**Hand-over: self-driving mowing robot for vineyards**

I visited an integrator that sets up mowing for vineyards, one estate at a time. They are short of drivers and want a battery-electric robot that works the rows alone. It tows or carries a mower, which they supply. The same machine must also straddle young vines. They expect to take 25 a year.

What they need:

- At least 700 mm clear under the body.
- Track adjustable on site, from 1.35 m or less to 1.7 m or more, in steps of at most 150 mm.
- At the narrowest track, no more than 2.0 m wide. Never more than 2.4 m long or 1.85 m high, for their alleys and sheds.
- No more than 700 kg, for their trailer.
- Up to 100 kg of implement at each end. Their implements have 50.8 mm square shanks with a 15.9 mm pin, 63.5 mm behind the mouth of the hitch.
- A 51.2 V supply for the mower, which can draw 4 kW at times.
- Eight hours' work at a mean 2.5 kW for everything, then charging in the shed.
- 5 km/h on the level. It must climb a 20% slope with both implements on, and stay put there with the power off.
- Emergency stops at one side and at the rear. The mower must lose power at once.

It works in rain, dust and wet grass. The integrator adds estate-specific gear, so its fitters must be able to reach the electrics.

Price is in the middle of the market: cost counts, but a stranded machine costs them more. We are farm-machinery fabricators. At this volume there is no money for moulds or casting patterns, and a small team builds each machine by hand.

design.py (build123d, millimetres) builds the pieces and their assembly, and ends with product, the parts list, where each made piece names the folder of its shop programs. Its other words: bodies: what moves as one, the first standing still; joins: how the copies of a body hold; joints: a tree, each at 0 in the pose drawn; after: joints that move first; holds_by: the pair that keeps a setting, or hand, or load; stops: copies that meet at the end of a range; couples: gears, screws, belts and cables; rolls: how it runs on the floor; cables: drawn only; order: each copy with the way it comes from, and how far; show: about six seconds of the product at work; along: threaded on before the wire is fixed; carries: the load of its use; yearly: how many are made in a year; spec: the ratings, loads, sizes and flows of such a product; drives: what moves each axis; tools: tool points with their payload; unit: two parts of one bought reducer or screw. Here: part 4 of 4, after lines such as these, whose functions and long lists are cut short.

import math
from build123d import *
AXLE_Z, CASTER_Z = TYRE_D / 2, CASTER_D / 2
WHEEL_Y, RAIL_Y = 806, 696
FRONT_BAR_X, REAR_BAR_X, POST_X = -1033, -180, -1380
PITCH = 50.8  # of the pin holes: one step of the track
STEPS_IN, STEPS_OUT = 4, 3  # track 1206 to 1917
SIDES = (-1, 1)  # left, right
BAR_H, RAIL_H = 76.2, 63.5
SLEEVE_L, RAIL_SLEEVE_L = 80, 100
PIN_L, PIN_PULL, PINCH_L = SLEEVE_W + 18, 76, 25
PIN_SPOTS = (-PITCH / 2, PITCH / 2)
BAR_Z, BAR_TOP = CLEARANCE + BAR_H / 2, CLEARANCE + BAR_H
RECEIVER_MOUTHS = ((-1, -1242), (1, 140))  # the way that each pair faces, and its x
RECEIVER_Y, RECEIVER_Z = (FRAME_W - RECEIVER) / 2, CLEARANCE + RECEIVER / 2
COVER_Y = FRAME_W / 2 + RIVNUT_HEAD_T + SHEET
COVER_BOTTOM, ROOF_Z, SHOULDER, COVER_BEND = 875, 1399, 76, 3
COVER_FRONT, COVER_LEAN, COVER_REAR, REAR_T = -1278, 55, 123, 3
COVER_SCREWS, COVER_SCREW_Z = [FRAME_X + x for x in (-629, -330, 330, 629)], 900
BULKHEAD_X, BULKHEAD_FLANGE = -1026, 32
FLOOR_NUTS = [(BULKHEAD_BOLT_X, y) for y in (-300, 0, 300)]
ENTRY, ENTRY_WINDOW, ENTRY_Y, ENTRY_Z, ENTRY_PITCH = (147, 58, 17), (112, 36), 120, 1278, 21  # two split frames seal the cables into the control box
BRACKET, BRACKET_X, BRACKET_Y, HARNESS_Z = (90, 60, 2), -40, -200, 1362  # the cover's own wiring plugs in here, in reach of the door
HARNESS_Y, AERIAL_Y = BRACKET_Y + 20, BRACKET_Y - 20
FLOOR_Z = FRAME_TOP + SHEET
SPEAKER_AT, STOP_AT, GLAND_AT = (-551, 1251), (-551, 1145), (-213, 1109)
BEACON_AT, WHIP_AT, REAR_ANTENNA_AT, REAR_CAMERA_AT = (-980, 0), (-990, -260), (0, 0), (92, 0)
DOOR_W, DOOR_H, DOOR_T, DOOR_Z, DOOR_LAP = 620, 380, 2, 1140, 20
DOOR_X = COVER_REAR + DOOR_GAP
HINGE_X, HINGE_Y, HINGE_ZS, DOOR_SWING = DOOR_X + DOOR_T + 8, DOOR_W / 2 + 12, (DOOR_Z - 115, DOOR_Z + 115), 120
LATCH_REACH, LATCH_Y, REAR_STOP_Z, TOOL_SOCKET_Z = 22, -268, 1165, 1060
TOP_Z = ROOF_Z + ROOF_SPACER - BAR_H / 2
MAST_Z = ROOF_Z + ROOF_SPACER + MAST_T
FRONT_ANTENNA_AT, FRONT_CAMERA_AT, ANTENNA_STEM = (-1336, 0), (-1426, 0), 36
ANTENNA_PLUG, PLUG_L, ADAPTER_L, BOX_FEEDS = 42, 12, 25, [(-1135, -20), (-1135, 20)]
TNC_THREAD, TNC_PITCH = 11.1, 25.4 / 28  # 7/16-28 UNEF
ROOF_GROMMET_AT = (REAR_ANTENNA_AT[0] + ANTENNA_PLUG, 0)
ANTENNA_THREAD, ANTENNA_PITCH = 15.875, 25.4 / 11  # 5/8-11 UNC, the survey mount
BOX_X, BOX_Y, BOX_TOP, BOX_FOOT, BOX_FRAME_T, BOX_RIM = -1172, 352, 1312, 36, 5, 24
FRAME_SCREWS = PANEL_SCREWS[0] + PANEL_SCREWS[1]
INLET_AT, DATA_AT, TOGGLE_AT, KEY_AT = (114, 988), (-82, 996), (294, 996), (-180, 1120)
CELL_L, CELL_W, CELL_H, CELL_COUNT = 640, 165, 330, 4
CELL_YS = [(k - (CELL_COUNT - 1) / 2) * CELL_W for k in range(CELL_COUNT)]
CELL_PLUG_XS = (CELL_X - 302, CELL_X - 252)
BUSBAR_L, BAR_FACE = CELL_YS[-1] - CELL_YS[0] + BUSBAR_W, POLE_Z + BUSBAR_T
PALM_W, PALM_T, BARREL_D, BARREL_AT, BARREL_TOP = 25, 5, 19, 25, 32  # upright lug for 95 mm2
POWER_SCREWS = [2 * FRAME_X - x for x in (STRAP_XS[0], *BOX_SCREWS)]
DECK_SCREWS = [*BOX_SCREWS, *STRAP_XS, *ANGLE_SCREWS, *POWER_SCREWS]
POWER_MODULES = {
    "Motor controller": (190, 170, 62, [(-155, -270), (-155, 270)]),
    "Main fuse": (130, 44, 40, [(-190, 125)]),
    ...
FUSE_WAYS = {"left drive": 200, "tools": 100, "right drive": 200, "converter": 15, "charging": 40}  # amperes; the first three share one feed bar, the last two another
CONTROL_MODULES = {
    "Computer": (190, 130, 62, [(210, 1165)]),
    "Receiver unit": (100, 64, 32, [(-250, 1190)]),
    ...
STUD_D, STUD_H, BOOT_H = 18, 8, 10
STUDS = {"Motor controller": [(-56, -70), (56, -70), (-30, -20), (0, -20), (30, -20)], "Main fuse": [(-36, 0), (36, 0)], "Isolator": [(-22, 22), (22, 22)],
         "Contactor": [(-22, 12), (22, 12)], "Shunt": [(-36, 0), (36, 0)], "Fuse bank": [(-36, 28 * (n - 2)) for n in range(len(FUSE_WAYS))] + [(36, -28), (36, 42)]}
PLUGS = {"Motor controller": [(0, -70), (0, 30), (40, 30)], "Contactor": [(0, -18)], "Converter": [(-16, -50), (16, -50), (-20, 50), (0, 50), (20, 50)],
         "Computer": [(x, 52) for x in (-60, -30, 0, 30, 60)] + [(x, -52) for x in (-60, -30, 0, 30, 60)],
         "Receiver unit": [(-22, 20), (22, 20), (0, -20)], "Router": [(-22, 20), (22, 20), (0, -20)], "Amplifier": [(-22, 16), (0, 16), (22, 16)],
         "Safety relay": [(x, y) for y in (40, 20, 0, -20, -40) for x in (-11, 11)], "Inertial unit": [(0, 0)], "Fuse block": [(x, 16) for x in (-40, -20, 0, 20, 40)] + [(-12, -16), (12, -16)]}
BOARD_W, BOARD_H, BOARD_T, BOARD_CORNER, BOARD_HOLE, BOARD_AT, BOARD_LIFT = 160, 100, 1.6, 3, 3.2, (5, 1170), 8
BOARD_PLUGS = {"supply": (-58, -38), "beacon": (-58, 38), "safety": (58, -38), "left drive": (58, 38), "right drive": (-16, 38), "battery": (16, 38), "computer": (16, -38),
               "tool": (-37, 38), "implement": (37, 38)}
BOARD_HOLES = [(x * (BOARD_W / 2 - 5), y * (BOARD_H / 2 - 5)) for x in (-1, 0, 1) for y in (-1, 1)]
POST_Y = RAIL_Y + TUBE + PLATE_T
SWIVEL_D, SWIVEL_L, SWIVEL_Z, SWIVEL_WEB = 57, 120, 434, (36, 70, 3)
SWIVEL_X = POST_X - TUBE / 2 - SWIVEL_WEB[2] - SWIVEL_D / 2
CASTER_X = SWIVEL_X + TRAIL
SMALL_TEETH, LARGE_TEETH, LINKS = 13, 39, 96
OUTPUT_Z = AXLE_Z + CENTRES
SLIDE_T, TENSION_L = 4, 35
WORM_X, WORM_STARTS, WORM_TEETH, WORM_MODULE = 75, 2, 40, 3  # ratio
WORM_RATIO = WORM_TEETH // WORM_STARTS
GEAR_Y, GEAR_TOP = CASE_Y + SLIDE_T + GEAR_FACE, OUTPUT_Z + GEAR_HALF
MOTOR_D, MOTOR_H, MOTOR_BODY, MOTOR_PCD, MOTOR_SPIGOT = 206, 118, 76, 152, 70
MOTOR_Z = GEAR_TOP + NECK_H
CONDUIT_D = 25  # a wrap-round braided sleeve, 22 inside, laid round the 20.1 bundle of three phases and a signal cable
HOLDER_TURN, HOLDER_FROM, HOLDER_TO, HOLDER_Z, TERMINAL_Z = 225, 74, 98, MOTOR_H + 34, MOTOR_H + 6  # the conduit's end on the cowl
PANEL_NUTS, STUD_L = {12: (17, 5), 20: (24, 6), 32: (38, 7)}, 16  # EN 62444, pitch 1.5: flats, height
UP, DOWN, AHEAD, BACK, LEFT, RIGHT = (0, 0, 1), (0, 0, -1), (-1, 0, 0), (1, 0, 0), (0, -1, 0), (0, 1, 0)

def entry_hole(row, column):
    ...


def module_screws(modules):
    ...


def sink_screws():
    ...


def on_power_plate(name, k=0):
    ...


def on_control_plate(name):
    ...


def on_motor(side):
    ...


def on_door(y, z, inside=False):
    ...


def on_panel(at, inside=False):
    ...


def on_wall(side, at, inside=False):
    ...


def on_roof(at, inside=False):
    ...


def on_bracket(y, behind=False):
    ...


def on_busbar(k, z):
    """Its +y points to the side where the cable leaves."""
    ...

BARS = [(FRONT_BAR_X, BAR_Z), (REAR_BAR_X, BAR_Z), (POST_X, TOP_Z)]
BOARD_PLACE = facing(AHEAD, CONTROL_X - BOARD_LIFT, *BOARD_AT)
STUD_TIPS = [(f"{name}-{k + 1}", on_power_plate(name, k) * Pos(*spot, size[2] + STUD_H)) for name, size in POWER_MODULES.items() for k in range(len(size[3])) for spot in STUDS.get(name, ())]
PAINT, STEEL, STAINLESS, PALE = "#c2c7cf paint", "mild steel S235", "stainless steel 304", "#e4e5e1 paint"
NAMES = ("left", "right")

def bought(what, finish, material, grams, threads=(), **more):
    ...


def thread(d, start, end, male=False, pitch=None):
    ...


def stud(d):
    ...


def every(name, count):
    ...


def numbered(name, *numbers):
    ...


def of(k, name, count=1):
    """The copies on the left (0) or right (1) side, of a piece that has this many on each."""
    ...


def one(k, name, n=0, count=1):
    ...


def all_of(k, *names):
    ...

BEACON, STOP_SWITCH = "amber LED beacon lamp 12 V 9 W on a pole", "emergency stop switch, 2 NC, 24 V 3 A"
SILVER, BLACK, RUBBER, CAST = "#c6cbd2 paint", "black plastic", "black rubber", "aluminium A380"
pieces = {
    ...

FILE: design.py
    "Reset switch": bought("sealed reset switch 24 V 3 A", "grey plastic", "PA6", 20, stud(12)),
    "Key switch": bought("key switch 60 V 2 A", "chrome", "zinc", 55, stud(20)),
    "Stop box": bought(STOP_SWITCH, "#f0a520 plastic", "PC", 150, stud(20)),
    "Stop button": bought(STOP_SWITCH, "#d0281e plastic", "PC", 30),
    "Speaker": bought("weatherproof speaker 8 ohm 15 W", BLACK, "ASA", 220, stud(32)),
    "Conduit gland": bought("gland M32 for 25 conduit, with a four-hole seal", BLACK, "PA6", 130, stud(32)),
    "Beacon base": bought(BEACON, BLACK, "PA6", 380, stud(20)),
    "Beacon lamp": bought(BEACON, "white plastic", "PC", 50),
    "Beacon lens": bought(BEACON, "#f0581e plastic", "PC", 90),
    "Whip aerial": bought("whip aerial for cellular and Wi-Fi", BLACK, STAINLESS, 70, stud(12)),
    "Antenna": bought("multi-band satellite antenna 5 V, 5/8-11 mount", "white plastic", "ASA", 400,
                      [thread(ANTENNA_THREAD, (0, 0, 0), (0, 0, 22), pitch=ANTENNA_PITCH), thread(TNC_THREAD, (ANTENNA_PLUG, 0, 8), (ANTENNA_PLUG, 0, 17), True, TNC_PITCH)]),
    "Camera": bought("sealed camera 12 V 2 W", BLACK, CAST, 140, stud(12)),
}

GEARBOX_FIXED = ["Gearbox housing", ("Gearbox cover", 2), ("Gearbox bearing", 2), ("Gearbox seal", 2), ("Worm bearing", 2), "Worm seal"]
MOTOR_FIXED = ["Motor case", "Motor stator", ("Motor bearing", 2), "Motor brake", "Motor encoder", "Motor cowl"]
WIDTH_PINS = 2 * len(BARS)


def pin_unit(k, name, n, count):
    return [one(k, name, n, count), one(k, name + " spring", n, count)]


def pins_at(travel, sides=NAMES):
    return {f"{side} pin {n + 1}": travel for side in sides for n in range(WIDTH_PINS)}


def rivet_nuts_of(k):
    return of(k, "Rivet nut", len(DECK_SCREWS) + len(COVER_SCREWS))


def bar_sleeves(k):
    return all_of(k, ("Bar sleeve", 2), "Top sleeve")


def side_bodies(k):
    side = NAMES[k]
    return {
        f"{side} side": all_of(k, "Rail", ("Crush tube", 2), ("Lock nut", 10), ("Rail cap", 2), ("Rail sleeve", 2), ("Clamp pad", 2), ("Bar sleeve", 2), "Top sleeve", ("Bar liner", 2), "Top liner",
                               ("Rail pin", 4), ("Rail pin spring", 4), ("Pinch bolt", 10), ("Weld nut", 10),
                               "Post", ("Clamp plate", 2), ("Clamp bolt", 4), ("Clamp nut", 4), "Swivel web", "Swivel housing", ("Swivel outer ring", 2), ("Swivel seal", 2), "Case plate", "Rear band", "Front band",
                               ("Case boss", 8), "Case gasket", "Case lid", ("Lid screw", 8), "Leg clamp", ("Leg bolt", 2), ("Leg washer", 2), ("Leg nut", 2), "Bearing housing", ("Housing bolt", 6),
                               "Axle outer ring", "Axle circlip", "Wheel outer ring", "Axle seal", "Chain", "Oil plug", "Tension bolt", "Tension nut", "Tension lock nut", "Gearbox slide", ("Gearbox washer", 8),
                               ("Gearbox screw", 8), "Motor neck", ("Neck screw", 4), ("Motor bolt", 4), *GEARBOX_FIXED, *MOTOR_FIXED),
        f"{side} wheel": all_of(k, "Axle", "Hub", "Axle inner ring", "Wheel inner ring", "Axle spacer", "Axle ring", ("Axle key", 2), "Large sprocket", "Axle washer", "Axle screw", "Drive rim",
                                "Drive tyre", ("Wheel bolt", 5)),
        f"{side} output": all_of(k, "Output shaft", "Hollow shaft", "Worm wheel", "Output key", ("Sprocket key", 2), "Small sprocket", ("Shaft washer", 2), ("Shaft screw", 2)),
        f"{side} rotor": all_of(k, "Motor rotor", "Motor fan", "Worm", ("Coupling", 2), "Coupling spider", ("Input key", 2), ("Set screw", 2)),
        f"{side} fork": all_of(k, "Fork", "Kingpin", "Swivel collar", "Swivel spacer", ("Swivel inner ring", 2), "Swivel cap", "Swivel screw", "Caster bolt", "Caster nut",
                               ("Caster spacer", 2), "Hub spacer", ("Caster inner ring", 2)),
        f"{side} caster": all_of(k, "Caster rim", "Caster tyre", ("Caster outer ring", 2)),
        **{f"{side} pin {n + 1}": pin_unit(k, "Width pin", n, WIDTH_PINS) for n in range(WIDTH_PINS)},
    }


def side_joints(k):
    side, s = NAMES[k], SIDES[k]
    hinge = lambda name, on, at, axis: {"name": f"{side} {name}", "type": "hinge", "on": f"{side} {on}", "moves": f"{side} {'fork' if name == 'swivel' else name}", "at": at, "axis": axis}
    pins = [(x, s * (RAIL_Y + y), z) for x, z in BARS for y in PIN_SPOTS]
    return [
        # Six pins keep the width and six pinch bolts take out the play; the bolts are slackened, and the side is jacked up, before it slides
        {"name": f"{side} width", "type": "slide", "on": "frame", "moves": f"{side} side", "at": (REAR_BAR_X, s * RAIL_Y, BAR_Z), "axis": (0, s, 0),
         "range": [-STEPS_IN * PITCH, STEPS_OUT * PITCH], "holds_by": [one(k, "Pinch bolt", 0, 10), "Cross bar-1"], "after": pins_at(PIN_PULL, [side])},
        # A pin has no stop and comes right out; its range is the pull that frees the bar
        *[{"name": f"{side} pin {n + 1}", "type": "slide", "on": f"{side} side", "moves": f"{side} pin {n + 1}", "at": at, "axis": AHEAD, "range": [0, PIN_PULL], "comes_out": True} for n, at in enumerate(pins)],
        hinge("wheel", "side", (0, s * WHEEL_Y, AXLE_Z), LEFT),
        hinge("output", "side", (0, s * GEAR_Y, OUTPUT_Z), LEFT),
        hinge("rotor", "side", (WORM_X, s * GEAR_Y, MOTOR_Z), UP),
        hinge("swivel", "side", (SWIVEL_X, s * POST_Y, SWIVEL_Z), UP),
        hinge("caster", "fork", (CASTER_X, s * POST_Y, CASTER_Z), LEFT),
    ]


def joined(kind, first, second):
    """Pairs two lists off, or joins one copy to each of a list."""
    return [[a, b, kind] for a, b in (zip(first, second) if len(first) == len(second) else [(a, b) for a in first for b in second])]


def side_joins(k):
    pair = lambda kind, a, b: joined(kind, all_of(k, a), all_of(k, b))
    return [
        *pair("weld", ("Rail sleeve", 2), ("Clamp pad", 2)), *pair("weld", ("Bar sleeve", 2), ("Clamp pad", 2)),
        *pair("weld", "Post", "Top sleeve"), *pair("weld", "Post", "Swivel web"), *pair("weld", "Swivel housing", "Swivel web"),
        [one(k, "Post"), one(k, "Clamp plate", 0, 2), "weld"], *pair("weld", "Kingpin", "Fork"), *pair("weld", "Axle", "Hub"),
        *pair("weld", "Case plate", "Rear band"), *pair("weld", "Case plate", "Front band"), *pair("weld", "Rear band", "Front band"), *pair("weld", "Case plate", ("Case boss", 8)),
        *pair("weld", "Rail", "Tension nut"), *pair("weld", "Rail", ("Crush tube", 2)), *joined("weld", of(k, "Bar bung", 2), every("Cross bar", 2)),
        *pair("press", "Rail", ("Rail cap", 2)), [one(k, "Top bar cap"), "Top bar-1", "press"],
        *pair("press", "Swivel housing", ("Swivel outer ring", 2)), *pair("press", "Swivel housing", ("Swivel seal", 2)), *pair("press", "Caster rim", ("Caster outer ring", 2)),
        *pair("press", "Bearing housing", "Axle seal"), *pair("snap", "Axle circlip", "Bearing housing"),
        *[join for piece in ("Axle inner ring", "Wheel inner ring", "Large sprocket") for join in pair("press", "Axle", piece)], *pair("press", "Output shaft", "Small sprocket"),
        *joined("snap", all_of(k, ("Bar liner", 2), "Top liner"), bar_sleeves(k)),
        *[[pin, one(k, "Rail sleeve", n // 2, 2), "snap"] for n, pin in enumerate(of(k, "Rail pin spring", 4))],
        *[[nut, (bar_sleeves(k) + of(k, "Rail sleeve", 2))[n // 2], "weld"] for n, nut in enumerate(of(k, "Weld nut", 10))],
    ]


def put(copies, way=None, travel=40, **more):
    return {"put": [copies] if isinstance(copies, str) else list(copies), **({"from": way, "travel": travel} if way else {}), **more}


def group(name, steps, way=None, travel=40, **more):
    return [{"group": name, "steps": steps}, put("@" + name, way, travel, **more)]


def each(copies, ways, travel=40):
    return [put(copy, way, travel) for copy, way in zip(copies, ways)]


def side_steps(k):
    side, s = NAMES[k], SIDES[k]
    out, inner = (0, s, 0), (0, -s, 0)
    mine = lambda *names: all_of(k, *names)
    rings = lambda name, n: [one(k, f"{name} outer ring", n, 2), one(k, f"{name} inner ring", n, 2)]
    nuts = of(k, "Weld nut", 10)
    locked = lambda bolt, nut, way, travel: group(bolt, [put(bolt), put(nut, tuple(-v for v in way), travel)], way, travel)
    pinches = lambda numbers, way: [step for n in numbers for step in locked(one(k, "Pinch bolt", n, 10), one(k, "Lock nut", n, 10), way, PINCH_L + 5)]
    axle_unit = [
        put(mine("Bearing housing")), put(mine("Wheel outer ring", "Wheel inner ring"), out), put(mine("Axle seal"), out), put(mine("Axle spacer"), inner, 140),
        *group(f"{side} axle", [put(mine("Axle")), put(mine("Hub"), out)], out, 190),
        put(mine("Axle outer ring", "Axle inner ring"), inner, 100), put(mine("Axle circlip"), inner, 80), put(mine("Axle ring"), inner, 80),
        *[put(key, path=[(way * 8, 0, 0), (0, -s * 70, 0)]) for key, way in zip(of(k, "Axle key", 2), (-s, s))],
    ]
    coupled = lambda n, way: [put(one(k, "Input key", n, 2), BACK, 15), put(one(k, "Coupling", n, 2), way), put(one(k, "Set screw", n, 2), AHEAD, 15)]
    gear_drive = [
        put(mine(*GEARBOX_FIXED, "Hollow shaft", "Worm wheel", "Worm")), *coupled(0, UP), put(mine("Coupling spider"), UP),
        put(mine("Motor neck"), UP, 80), put(mine(("Neck screw", 4)), UP, 95),
        *group(f"{side} motor", [put(mine(*MOTOR_FIXED, "Motor rotor", "Motor fan")), *coupled(1, DOWN)], UP, 50), put(mine(("Motor bolt", 4)), DOWN, 25),
        put(mine("Gearbox slide"), inner),
    ]
    output_shaft = [put(mine("Output shaft")), put(mine("Output key"), BACK, 15), *each(of(k, "Sprocket key", 2), (BACK, AHEAD), 15), put(mine("Small sprocket"), inner, 50)]
    leg = [
        put(mine("Case plate")), put(mine(("Case boss", 8)), inner), put(mine("Rear band"), BACK), put(mine("Front band"), AHEAD), put(mine("Oil plug"), AHEAD),
        *group(f"{side} axle unit", axle_unit, out, 60), put(mine(("Housing bolt", 6)), inner),
        *group(f"{side} gear drive", gear_drive, out), put(mine(("Gearbox washer", 8)), inner), put(mine(("Gearbox screw", 8)), inner),
        *group(f"{side} output shaft", output_shaft, inner, 180),
        put(mine("Large sprocket"), inner, 80), put([*mine("Axle washer"), one(k, "Shaft washer", 0, 2)], inner), put([*mine("Axle screw"), one(k, "Shaft screw", 0, 2)], inner),
        put(one(k, "Shaft washer", 1, 2), out), put(one(k, "Shaft screw", 1, 2), out),
        put(mine("Chain"), in_place="wound"),  # laid round its sprockets and closed with a connecting link
    ]
    clamp = lambda n: [put(one(k, "Rail sleeve", n, 2)), put(one(k, "Clamp pad", n, 2), UP), put(one(k, "Bar sleeve", n, 2), UP),
                       put(nuts[2 * n:2 * n + 2], UP), put(nuts[2 * n + 6:2 * n + 8], DOWN), put(one(k, "Bar liner", n, 2), inner, SLEEVE_L + 10)]
    post = [
        put(mine("Post")), put(mine("Top sleeve"), UP), put(nuts[4:6], UP), put(one(k, "Clamp plate", 0, 2), inner), put(mine("Swivel web"), AHEAD), put(mine("Swivel housing"), AHEAD),
        put(mine("Top liner"), inner, 140),
        put(rings("Swivel", 0), DOWN), put(mine("Swivel spacer"), UP, 120), put(rings("Swivel", 1), UP), *each(of(k, "Swivel seal", 2), (DOWN, UP)),
        *group(f"{side} fork", [put(mine("Fork")), put(mine("Kingpin"), DOWN, 150), put(mine("Swivel collar"), UP, 140)], DOWN, 140),
        put(mine("Swivel cap"), UP), put(mine("Swivel screw"), UP),
        *group(f"{side} caster", [put(mine("Caster rim", "Caster tyre")), put(rings("Caster", 0), LEFT), put(mine("Hub spacer"), RIGHT, 100), put(rings("Caster", 1), RIGHT),
                                  *each(of(k, "Caster spacer", 2), (LEFT, RIGHT))], DOWN, 250),
        put(mine("Caster bolt"), inner, 230), put(mine("Caster nut"), out),
    ]
    return group(f"{side} side frame", [
        put(mine("Rail")), put(mine(("Crush tube", 2)), out, 70), put(mine("Tension nut"), UP),
        *group(f"{side} rear clamp", clamp(1), AHEAD, 1330), *group(f"{side} front clamp", clamp(0), AHEAD, 470), *locked(*mine("Tension bolt", "Tension lock nut"), UP, TENSION_L + 5),
        *[put(pin_unit(k, "Rail pin", n, 4), out, PIN_L + 10) for n in range(4)], *pinches(range(6, 10), DOWN), *each(of(k, "Rail cap", 2), (AHEAD, BACK)),
        *group(f"{side} leg", leg, inner, 200), put(mine("Leg clamp"), out), put(mine(("Leg bolt", 2)), out, 100), put(mine(("Leg washer", 2)), inner), put(mine(("Leg nut", 2)), inner),
        put(mine("Case gasket"), inner), put(mine("Case lid"), inner), put(mine(("Lid screw", 8)), inner),
        *group(f"{side} post", post, out, 150), put(one(k, "Clamp plate", 1, 2), inner), put(mine(("Clamp bolt", 4)), out, 90), put(mine(("Clamp nut", 4)), inner),
    ], out, 260) + [
        *[put(pin_unit(k, "Width pin", n, WIDTH_PINS), AHEAD, PIN_L + 10) for n in range(WIDTH_PINS)], *pinches(range(6), UP),
        put(mine(("Stop cap", 2), "Top bar cap"), out), put(mine(("Stop screw", 4)), out),
        put(mine("Drive rim", "Drive tyre"), out, 120), put(mine(("Wheel bolt", 5)), out),
    ]


CONTROL_COPIES = [f"{name}-1" for name in CONTROL_MODULES]
POWER_COPIES = [copy for name, size in POWER_MODULES.items() for copy in every(name, len(size[3]))]
DOOR_FITTINGS = ["Tool socket-1", "Stop box-2", "Stop button-2", "Latch body-1"]
DOOR_NUTS = ["Panel nut M32-2", *numbered("Panel nut M20", 3, 4)]

order = [
    put("Frame side-1"), put(every("Frame end", 2) + every("Frame tie", 2), UP, 60), put("Frame side-2", RIGHT, 60), put(every("Cross bar", 2), DOWN), put(every("Stop lug", 4), UP),
    put(every("Packer", 4), DOWN), put(every("Receiver", 4), DOWN), put(numbered("Receiver collar", 1, 2), AHEAD), put(numbered("Receiver collar", 3, 4), BACK),
    put(numbered("Bar bung", 1, 2), LEFT), put(numbered("Bar bung", 3, 4), RIGHT),
    *[put(nuts, way) for k, side in enumerate((LEFT, RIGHT)) for nuts, way in ((rivet_nuts_of(k)[:len(DECK_SCREWS)], UP), (rivet_nuts_of(k)[len(DECK_SCREWS):], side))],
    *group("floor", [put("Floor-1"), put(every("Floor nut", len(FLOOR_NUTS)), DOWN)], UP),
    put(every("Battery stop", 2), UP), put(every("Battery bolt", 4), UP),
    *each(every("Battery module", CELL_COUNT), [UP] * CELL_COUNT, CELL_H + 20),
    *[step for n in (1, 2) for step in group(f"strap {n}", [put(f"Battery strap-{n}"), put(f"Strap rib-{n}", UP), put(f"Strap pad-{n}", DOWN)], UP, CELL_H + 20)], put(every("Battery bolt", 8)[4:], UP),
    *group("power plate", [put("Power plate-1"), put(every("Heat sink", 2), DOWN), put(every("Heat sink screw", len(sink_screws())), DOWN)], UP, 50),
    put(every("Power plate screw", 2 * len(POWER_SCREWS)), UP), put(POWER_COPIES, UP, 50), put(every("Power module screw", len(module_screws(POWER_MODULES))), UP),
    put(every("Stud boot", len(STUD_TIPS)), UP),
    *[step for n in (1, 2) for step in group(f"busbar {n}", [put(f"Busbar-{n}"), put(f"Terminal bolt-{n}", DOWN), put(f"Battery lug-{n}", UP), put(f"Terminal nut-{n}", UP)], UP)],
    put(every("Pole bolt", 8), UP), put(every("Busbar cover", 2), UP, 60),
    *group("bulkhead", [
        put("Bulkhead-1"), put(numbered("Clinch nut", 1, 2), RIGHT), put(numbered("Clinch nut", 3, 4), LEFT),
        put(every("Entry frame", 2), BACK), put(every("Entry screw", 8), BACK), put(every("Entry nut", 8), AHEAD),
        put("Control plate-1", AHEAD), put(every("Control plate bolt", 4), AHEAD), put(every("Control plate nut", 4), BACK),
        put(CONTROL_COPIES, AHEAD), put(every("Control module screw", len(module_screws(CONTROL_MODULES))), AHEAD),
        put(every("Board spacer", len(BOARD_HOLES)), AHEAD), put("Controller board-1", AHEAD), put(every("Board screw", len(BOARD_HOLES)), AHEAD)], UP),
    put(every("Floor bolt", len(FLOOR_NUTS)), UP),
    *group("box", [put("Box shell-1"), put("Box frame-1", AHEAD), put(numbered("Coaxial plug", 2, 3), UP), put(numbered("Panel nut M12", 6, 7), DOWN)], UP, 400), put(every("Box screw", 4), UP),
    put("Box seal-1", AHEAD), put(every("Seal limiter", len(FRAME_SCREWS)), AHEAD),
    *group("socket panel", [put("Socket panel-1"), put(["Charge inlet-1", "Data socket-1", "Reset switch-1"], AHEAD), put(["Panel nut M32-1", "Panel nut M20-1", "Panel nut M12-1"], BACK)], AHEAD),
    *group("key panel", [put("Key panel-1"), put("Key switch-1", AHEAD), put("Panel nut M20-2", BACK)], AHEAD), put(every("Panel screw", len(FRAME_SCREWS)), AHEAD),
    *group("cover", [
        put("Cover-1"), put("Rear panel-1", BACK), put("Beacon doubler-1", DOWN), put("Plug bracket-1", DOWN), put("Door seal-1", BACK), put("Grommet-1", UP),
        put(["Harness plug-1", "Coaxial plug-1"], BACK), put(["Panel nut M20-7", "Panel nut M12-5"], AHEAD),
        *group("door", [put("Door-1"), *each(every("Door rib", 2), (AHEAD, AHEAD)), put(DOOR_FITTINGS[0], BACK), put(DOOR_FITTINGS[1:3], BACK), put([DOOR_FITTINGS[3], "Latch cam-1"], BACK), put(DOOR_NUTS, AHEAD)], BACK),
        put("Latch tongue-1", AHEAD), put("Latch screw-1", AHEAD),
        *[put([f"Hinge base-{n}", f"Hinge leaf-{n}"], BACK) for n in (1, 2)], put(every("Hinge screw", 4) + every("Door screw", 4), AHEAD),
        put(["Speaker-1", "Conduit gland-1"], LEFT), put(["Stop box-1", "Stop button-1"], LEFT), put([*numbered("Panel nut M32", 3, 4), "Panel nut M20-5"], RIGHT),
        put("Conduit gland-2", RIGHT), put("Panel nut M32-5", LEFT),
        put(["Beacon base-1", "Beacon lamp-1", "Beacon lens-1"], UP), put(["Whip aerial-1", "Camera-2"], UP),
        *group("rear antenna", [put("Antenna-2"), put("Antenna adapter-1", DOWN)], UP),
        put(["Panel nut M20-6", *numbered("Panel nut M12", 2, 3), "Rear antenna bolt-1"], DOWN), put(every("Roof spacer", 2), UP),
        *group("antenna plate", [put("Antenna plate-1"), put(["Plate grommet-1", "Antenna stem-1", "Camera-1"], UP),
                                 *group("front antenna", [put("Antenna-1"), put("Antenna plug-1", DOWN)], UP), put(["Front antenna bolt-1", "Panel nut M12-4"], DOWN, 70)], UP),
        put(every("Roof bolt", 2), UP, 50), put(every("Roof nut", 2), DOWN)], UP, 550),
    *[put(all_of(k, ("Cover screw", 4), ("Bulkhead screw", 2)), way) for k, way in enumerate((LEFT, RIGHT))],
    put("Top bar-1", DOWN), put(every("U-bolt", 2), DOWN, 110), put(every("U-bolt nut", 4), UP, 20),
    *side_steps(0), *side_steps(1),
]


# ---------------------------------------------------------------- Cables

def lead(d, colour, *path, onto=None, count=0):
    """A cable along a path, its corners bent at 3.3 diameters; its last count points ride on the body onto."""
    path = [Vector(p) for p in path]
    ways = [(b - a).normalized() for a, b in zip(path, path[1:])]
    points = [(path[0], ways[0])]
    for corner, a, b in zip(path[1:], ways, ways[1:]):
        reach = 3.3 * d * math.tan(math.radians(a.get_angle(b)) / 2)
        points += [(corner - a * reach, a), (corner + b * reach, b)]
    points.append((path[-1], ways[-1]))
    bodies = [onto if n >= len(points) - count else "frame" for n in range(len(points))] if count else [onto or "frame"] * len(points)
    return {"d": d, "finish": colour + " rubber", "through": [[body, tuple(p), tuple(way)] for body, (p, way) in zip(bodies, points)]}


def terminal(name, n, k=0, table=PLUGS):
    """The tip of a module's plug or stud."""
    if name in POWER_MODULES:
        place, height = on_power_plate(name, k), POWER_MODULES[name][2]
    else:
        place, height = on_control_plate(name), CONTROL_MODULES[name][2]
    return (place * Pos(*table[name][n], height + STUD_H)).position


def pole(name, n, k=0):
    return terminal(name, n, k, STUDS)


def fuse(way):
    return pole("Fuse bank", list(FUSE_WAYS).index(way))


def board_plug(name):
    return (BOARD_PLACE * Pos(*BOARD_PLUGS[name], BOARD_T)).position


def tail(place):
    return (place * Pos(0, 0, -STUD_L)).position


def nose(place):
    return (place * Pos(0, 0, STUD_L)).position


def level(point, z):
    return Vector(point.X, point.Y, z)


def arch(d, colour, a, b, more=0):
    z = max(a.Z, b.Z) + 3.3 * d + BOOT_H + 2 + more
    return lead(d, colour, a, level(a, z), level(b, z), b)


LOOM_X, LOOM_Z = -1130, 1338
BIGHT, BIGHT_Z = 110, 1268  # of the door's leads


def in_box(point):
    return Vector(LOOM_X, point.Y, point.Z)


def patch(a, b, d=5, colour="grey"):
    return lead(d, colour, a, in_box(a), in_box(b), b)


def through_frame(start, side, row, column):
    """From a plug in the control box, through its own hole in an entry frame."""
    u, v = entry_hole(row, column)
    hole = Vector(BULKHEAD_X + 42, side * ENTRY_Y + u, ENTRY_Z + v)
    return [start, in_box(start), in_box(hole), hole]


def over_battery(start, lane, until=-300):
    path, z = through_frame(start, *lane), LOOM_Z + 7 * (1 - lane[1])
    return path + [Vector(BULKHEAD_X + 122, path[-1].Y, z), Vector(until, path[-1].Y, z)]


def loom(start, lane, end, d=5, colour="grey"):
    """From the control box, over the battery, to a plug that faces up or down."""
    path = over_battery(start, lane, min(-300, end.X - 60))
    return lead(d, colour, *path, level(end, path[-1].Z), end)


def to_bracket(start, lane, y, colour="grey"):
    """It ends in a loop, so that its plug can be drawn and put down before the cover is lifted."""
    end, x = nose(on_bracket(y)), BRACKET_X + 100
    path = over_battery(start, lane)
    return lead(5, colour, *path, (BRACKET_X - 60, path[-1].Y, LOOM_Z - 40), (x, path[-1].Y, LOOM_Z - 80), (x, y, HARNESS_Z), end)


def along_roof(y, *path, colour="grey"):
    """The cover's own wiring; its clips are left out"""
    return lead(5, colour, tail(on_bracket(y)), *path)


def to_roof(y, end):
    return along_roof(y, (end.X + 100, y, HARNESS_Z), level(end, HARNESS_Z), end, colour="black")


def to_left_wall(end, y):
    return along_roof(HARNESS_Y, (end.X + 180, HARNESS_Y, HARNESS_Z), (end.X, y + 50, HARNESS_Z), (end.X, y, LOOM_Z - 30), (end.X, y, end.Z), end)


def to_top_bar(start, feed, end, z):
    place = Pos(*feed, BOX_TOP)
    inside, over = tail(place), BOX_TOP + STUD_L + 22
    return [lead(5, "black", start, (inside.X, start.Y, start.Z), level(inside, ENTRY_Z - 10), inside),
            lead(5, "black", nose(place), level(inside, over), (COVER_FRONT + 70, inside.Y, over), (COVER_FRONT + 20 - 80 * (end.X < POST_X), inside.Y / 2, z), level(end, z), end)]


def to_door(d, colour, path, end, offset):
    """Hangs beside the hinges in a bight, which the door draws out as it opens."""
    x, y, z = DOOR_X - 44, DOOR_W / 2 - 60, end.Z + offset
    bight = [(x - 14, y, LOOM_Z), (x - 14, y, BIGHT_Z), (x - BIGHT, y, BIGHT_Z), (x - BIGHT, y - 10, z)]
    return lead(d, colour, *path, *bight, (x, y - 10, z), (x - 12, end.Y, z), end + Vector(0, 0, offset), onto="door", count=5)


def side_cables(k):
    side, s = f"{NAMES[k]} side", SIDES[k]
    gland, holder = tail(on_wall(s, GLAND_AT)), on_motor(s) * Rot(0, 0, HOLDER_TURN)
    on_holder = lambda *p: (holder * Pos(*p)).position
    into_gland = lambda d, colour, a, end: lead(d, colour, a, level(a, end.Z), end - Vector(0, s * 36, 0), end)
    phases = list(zip((-1, 0, 1), ("yellow", "green", "blue")))
    mouth = on_holder(HOLDER_TO, 0, HOLDER_Z)
    # It rises ahead of the motor, so that the motor passes it at every width
    conduit = [["frame", (GLAND_AT[0], s * (COVER_Y + 32), GLAND_AT[1]), (0, s, 0)], ["frame", (GLAND_AT[0] + 8, s * 510, 1032), (0.15, s * 0.15, -1)],
               ["frame", (-122, s * 545, 952), (1, s * 0.3, 0)], ["frame", (-46, s * 575, 1036), (0, s * 0.15, 1)], ["frame", (-45, s * 598, 1138), (0.1, s * 0.3, 1)],
               [side, tuple(mouth), tuple((on_holder(0, 0, HOLDER_Z) - mouth).normalized())]]
    return [
        arch(12, "red", fuse(f"{NAMES[k]} drive"), pole("Motor controller", 1, k)), arch(12, "black", pole("Shunt", 1), pole("Motor controller", 0, k), 16),
        *[into_gland(9, colour, pole("Motor controller", 3 + s * n, k), gland + Vector(6.5 * n, 0, 6.5 * (n == 0))) for n, colour in phases],
        into_gland(6, "grey", terminal("Motor controller", 1, k), gland - Vector(0, 0, 6.5)),
        loom(board_plug(f"{NAMES[k]} drive"), (s, 0, 2 + k), terminal("Motor controller", 0, k)),
        loom(terminal("Safety relay", 4 + k), (s, 0, 1 + 3 * k), terminal("Motor controller", 2, k), colour="yellow"),
        {"d": CONDUIT_D, "finish": "black rubber", "through": conduit},
        *[lead(8, colour, on_holder(HOLDER_FROM, 9 * n, HOLDER_Z + 2), on_holder(14, 22 * n, HOLDER_Z + 2), on_holder(14, 22 * n, TERMINAL_Z), onto=side) for n, colour in phases],
        lead(5, "black", on_holder(HOLDER_FROM, 0, HOLDER_Z - 9), on_holder(42, 0, HOLDER_Z - 9), on_holder(42, 0, MOTOR_H), onto=side),
    ]


PLUS_END, MINUS_END = ((on_busbar(k, BAR_FACE) * Pos(0, BARREL_AT, BARREL_TOP)).position for k in range(2))
TRACTION_BAR, SERVICE_BAR = (pole("Fuse bank", len(FUSE_WAYS) + n) for n in range(2))
cell_plug = lambda n, k: Vector(CELL_PLUG_XS[n], CELL_YS[k], FLOOR_Z + CELL_H + STUD_H)
FRONT_PLUG = Vector(*FRONT_ANTENNA_AT, MAST_Z + ANTENNA_STEM) + Vector(ANTENNA_PLUG, 0, -PLUG_L)
BATTERY_LEAD = through_frame(board_plug("battery"), -1, 0, 0)
TOOL_TAIL, INLET_TAIL = tail(on_door(0, TOOL_SOCKET_Z)), tail(on_panel(INLET_AT))

# Rails
#   51.2 V, 540 Ah, 350 A at most: four battery modules > busbars > bolted lugs > 400 A fuse > 600 A isolator (95 mm2); minus returns through the shunt
#   Traction bar: isolator > contactor 1 with precharge > fuse bank (95 mm2) > a 200 A fuse for each motor controller (50 mm2, 120 A each at most)
#   51.2 V tools: traction bar > 100 A fuse > contactor 2 > 120 A socket on the door (25 mm2)
#   Service bar: isolator > fuse bank (95 mm2), so that no thin lead lies ahead of its own fuse
#   12 V, 30 A: service bar > 15 A fuse > converter, enabled by the key switch > plus and minus leads (6 mm2) > fuse block with minus bar > two-core leads to computer,
#     controller board, router, amplifier and safety relay
#   5 V from the computer's ports: satellite receiver and inertial unit; the cameras take 12 V over their coaxial cables
#   58.4 V, 30 A from a charger that stays in the shed: charge inlet > 40 A fuse > service bar (6 mm2); no mains comes aboard
# Each motor: its controller > three phases (25 mm2) and one signal cable for Hall sensors, encoder and brake > gland > conduit > terminals on the cowl, with no plug between
# Each brake: 12 V, 1.7 A from the safety relay > the controller's brake switch; without power its springs close it
# Controller board: CAN to both controllers, the battery and the implement, serial to the computer, outputs for the beacon and the tool contactor, two remote-stop
#   channels to the safety relay, and the relay's state as an input
# Both stop buttons: two channels each to the safety relay. At once it drops contactor 2 and calls for a ramp; after a second it opens each controller's torque-off
#   input, both brake feeds and contactor 1. Mirror contacts keep it from being reset on a welded contactor. The reset switch only arms: the robot starts from its tablet
# Beacon, speaker, side stop button and whip aerial are wired on the loose cover to the two plugs on its bracket; all else on the cover is reached through the door
cables = [
    arch(16, "red", PLUS_END, pole("Main fuse", 0)), arch(16, "black", MINUS_END, pole("Shunt", 0)),
    arch(16, "red", pole("Main fuse", 1), pole("Isolator", 0)), arch(16, "red", pole("Isolator", 1), pole("Contactor", 0), 20),
    arch(16, "red", pole("Contactor", 1), TRACTION_BAR), arch(16, "red", pole("Isolator", 1), SERVICE_BAR, 40),
    arch(9, "red", fuse("tools"), pole("Contactor", 1, 1), 62),
    to_door(9, "red", [pole("Contactor", 0, 1), level(pole("Contactor", 0, 1), LOOM_Z)], TOOL_TAIL, 8),
    to_door(9, "black", [pole("Shunt", 1), level(pole("Shunt", 1), LOOM_Z)], TOOL_TAIL, -8),
    to_door(5, "grey", over_battery(board_plug("implement"), (1, 1, 1)), TOOL_TAIL, 0),
    arch(5, "red", fuse("converter"), terminal("Converter", 1), 130), arch(5, "black", pole("Shunt", 1), terminal("Converter", 0), 110),
    loom(terminal("Fuse block", 5), (1, 1, 4), terminal("Converter", 2), 7, "red"), loom(terminal("Fuse block", 6), (1, 1, 3), terminal("Converter", 3), 7, "black"),
    loom(tail(on_panel(KEY_AT)), (1, 1, 2), terminal("Converter", 4)),
    loom(INLET_TAIL + Vector(0, 4, 0), (-1, 1, 4), fuse("charging"), 7, "red"), loom(INLET_TAIL - Vector(0, 4, 0), (-1, 1, 3), pole("Shunt", 1), 7, "black"),
    lead(5, "grey", *BATTERY_LEAD, level(BATTERY_LEAD[-1], LOOM_Z), level(cell_plug(0, 0), LOOM_Z), cell_plug(0, 0)),
    *[arch(5, "grey", cell_plug(1, k), cell_plug(0, k + 1)) for k in range(CELL_COUNT - 1)],
    *[patch(terminal("Fuse block", n), end, colour="red") for n, end in enumerate((
        terminal("Computer", 7), terminal("Router", 2), terminal("Amplifier", 0), terminal("Safety relay", 8), board_plug("supply")))],
    patch(terminal("Computer", 9), board_plug("computer")), patch(terminal("Computer", 8), terminal("Inertial unit", 0)),
    patch(terminal("Computer", 4), terminal("Receiver unit", 2)), patch(terminal("Computer", 3), terminal("Router", 0), colour="blue"),
    patch(terminal("Computer", 6), terminal("Amplifier", 1)), patch(terminal("Computer", 5), tail(on_panel(DATA_AT)), colour="blue"),
    patch(board_plug("safety"), terminal("Safety relay", 7)), patch(board_plug("tool"), terminal("Safety relay", 6)), patch(tail(on_panel(TOGGLE_AT)), terminal("Safety relay", 9)),
    *[loom(terminal("Safety relay", k), lane, terminal("Contactor", 0, k)) for k, lane in enumerate(((1, 0, 0), (-1, 0, 4)))],
    to_door(5, "grey", over_battery(terminal("Safety relay", 2), (1, 1, 0)), tail(on_door(0, REAR_STOP_Z)), 0),
    *[to_bracket(start, (-1, 1, n), HARNESS_Y) for n, start in enumerate((terminal("Safety relay", 3), terminal("Amplifier", 2), board_plug("beacon")))],
    to_bracket(terminal("Router", 1), (-1, 0, 3), AERIAL_Y, "black"),
    to_left_wall(tail(on_wall(-1, STOP_AT)), -345), to_left_wall(tail(on_wall(-1, SPEAKER_AT)), -358), to_roof(HARNESS_Y, tail(on_roof(BEACON_AT))), to_roof(AERIAL_Y, tail(on_roof(WHIP_AT))),
    loom(terminal("Receiver unit", 1), (1, 0, 1), Vector(*ROOF_GROMMET_AT, ROOF_Z - ADAPTER_L), colour="black"), loom(terminal("Computer", 0), (1, 0, 2), tail(on_roof(REAR_CAMERA_AT)), colour="black"),
    *to_top_bar(terminal("Receiver unit", 0), BOX_FEEDS[0], FRONT_PLUG, LOOM_Z + 4),
    *to_top_bar(terminal("Computer", 1), BOX_FEEDS[1], tail(Pos(*FRONT_CAMERA_AT, MAST_Z)), TOP_Z - BAR_H / 2 - 14),
    *side_cables(0), *side_cables(1),
]

product = {
    "name": "RoamIO-HCW high-clearance field robot",
    "yearly": 25,
    "pieces": pieces,

    "bodies": {"frame": ["Frame side-1"], **side_bodies(0), **side_bodies(1),
               "door": ["Door-1", *every("Door rib", 2), *every("Hinge leaf", 2), *every("Door screw", 4), *DOOR_FITTINGS, *DOOR_NUTS], "latch": ["Latch cam-1", "Latch tongue-1", "Latch screw-1"]},
    "joins": [
        *[[side, other, "weld"] for side in every("Frame side", 2) for other in every("Frame end", 2) + every("Frame tie", 2) + every("Cross bar", 2)],
        *joined("weld", every("Stop lug", 4), every("Cross bar", 2) * 2), *joined("weld", every("Packer", 4), every("Frame side", 2) * 2),
        *joined("weld", every("Packer", 4), every("Receiver", 4)), *joined("weld", every("Receiver collar", 4), every("Receiver", 4)),
        ["Rear panel-1", "Cover-1", "weld"], ["Box frame-1", "Box shell-1", "weld"], ["Beacon doubler-1", "Cover-1", "weld"], ["Plug bracket-1", "Cover-1", "weld"],
        *joined("weld", every("Door rib", 2), ["Door-1"]), *joined("weld", every("Strap rib", 2), every("Battery strap", 2)),
        ["Door seal-1", "Rear panel-1", "glue"], ["Box seal-1", "Box frame-1", "glue"], *joined("glue", every("Strap pad", 2), every("Battery strap", 2)),
        *[join for k in range(2) for join in joined("crimp", rivet_nuts_of(k), of(k, "Frame side"))],  # a pull upsets them behind the wall
        *joined("press", every("Clinch nut", 4), ["Bulkhead-1"]), *joined("press", every("Floor nut", len(FLOOR_NUTS)), ["Floor-1"]),  # the sheet flows into their groove
        *joined("snap", every("Busbar cover", 2), every("Busbar", 2)), *joined("press", every("Stud boot", len(STUD_TIPS)), [module for module, _ in STUD_TIPS]),
        *joined("clamp", every("U-bolt", 2), ["Top bar-1"]),  # their nuts draw the bar against the antenna plate
        *side_joins(0), *side_joins(1),
    ],
    "joints": [
        *side_joints(0), *side_joints(1),
        {"name": "door", "type": "hinge", "on": "frame", "moves": "door", "at": (HINGE_X, HINGE_Y, DOOR_Z), "axis": UP, "range": [0, DOOR_SWING], "after": {"latch": 90}, "holds_by": "hand"},
        {"name": "latch", "type": "hinge", "on": "door", "moves": "latch", "at": (DOOR_X, LATCH_Y, DOOR_Z), "axis": BACK, "range": [0, 90], "holds_by": ["Latch body-1", "Latch cam-1"]},
    ],
    "stops": [
        *[{"joint": f"{side} width", "at": at, "between": [one(k, "Bar sleeve", 0, 2), one(k, stop, 0, 2)]}
          for k, side in enumerate(NAMES) for at, stop in ((-STEPS_IN * PITCH, "Stop lug"), (STEPS_OUT * PITCH, "Stop cap"))],
        {"joint": "door", "at": DOOR_SWING, "between": ["Hinge leaf-1", "Hinge base-1"]},
    ],
    "couples": [couple for k, side in enumerate(NAMES) for couple in (
        {"follows": f"{side} output", "drive": f"{side} wheel", "between": all_of(k, "Small sprocket", "Large sprocket"), "belt": one(k, "Chain"), "ratio": LARGE_TEETH / SMALL_TEETH},
        {"follows": f"{side} rotor", "drive": f"{side} output", "ratio": -WORM_RATIO, "between": all_of(k, "Worm", "Worm wheel"), "unit": True})],
    # The motor's 16 N m rated and 26 N m peak, through 20:1 at 84% and 3:1, would give 800 and 1310 N m; 3000 rpm is 6.5 km/h
    # The controllers hold each wheel to 450 N m (150 at the gearbox) at every speed, peaks included, which is too little to lift the casters
    # They ramp at 1 m/s2, reverse at half speed, and cut the torque when the inertial unit finds the nose rising
    # The worm passes on less from standstill: a start on a slope gets extra current, which fades as the wheel gathers speed, set by the torque measured at the wheel
    # The 6 N m brakes hold the laden robot on 14 degrees, and stop it at 0.4 g, too gently to lift the casters
    "drives": [{"joint": f"{side} wheel", "by": all_of(k, "Motor stator", "Motor rotor"), "rated": 450, "peak": 450, "speed": 300, "brake": True} for k, side in enumerate(NAMES)],
    "rolls": {"along": AHEAD, "wheels": [[f"{side} {joint}", one(k, tyre)] for k, side in enumerate(NAMES) for joint, tyre in (("wheel", "Drive tyre"), ("caster", "Caster tyre"))]},
    "tools": [{"on": f"Receiver-{n}", "at": (x, 0, RECEIVER_Z), "payload_kg": 100} for n, (_, x) in zip((1, 3), RECEIVER_MOUTHS)],
    "carries": [{"on": numbered("Receiver", 1, 2), "newtons": 1000}, {"on": numbered("Receiver", 3, 4), "newtons": 1000}],
    "cables": cables,
    "order": order,
    "show": [
        {"light": True, "seconds": 0.4},
        {"move": {"roll": 1500}, "seconds": 2.2},
        {"move": {"left swivel": 60, "right swivel": 120}, "seconds": 0.8},
        {"move": {"left swivel": 0, "right swivel": 0, "roll": 2200}, "seconds": 1.2},
        {"move": pins_at(PIN_PULL), "seconds": 0.4},
        {"move": {f"{side} width": -STEPS_IN * PITCH for side in NAMES}, "seconds": 1},
        {"move": pins_at(0), "seconds": 0.4},
    ],
    "spec": {"grams": 648000, "size": [1870, 1790, 1620], "volts": 51.2, "watts": 2500, "run_hours": 8},
}
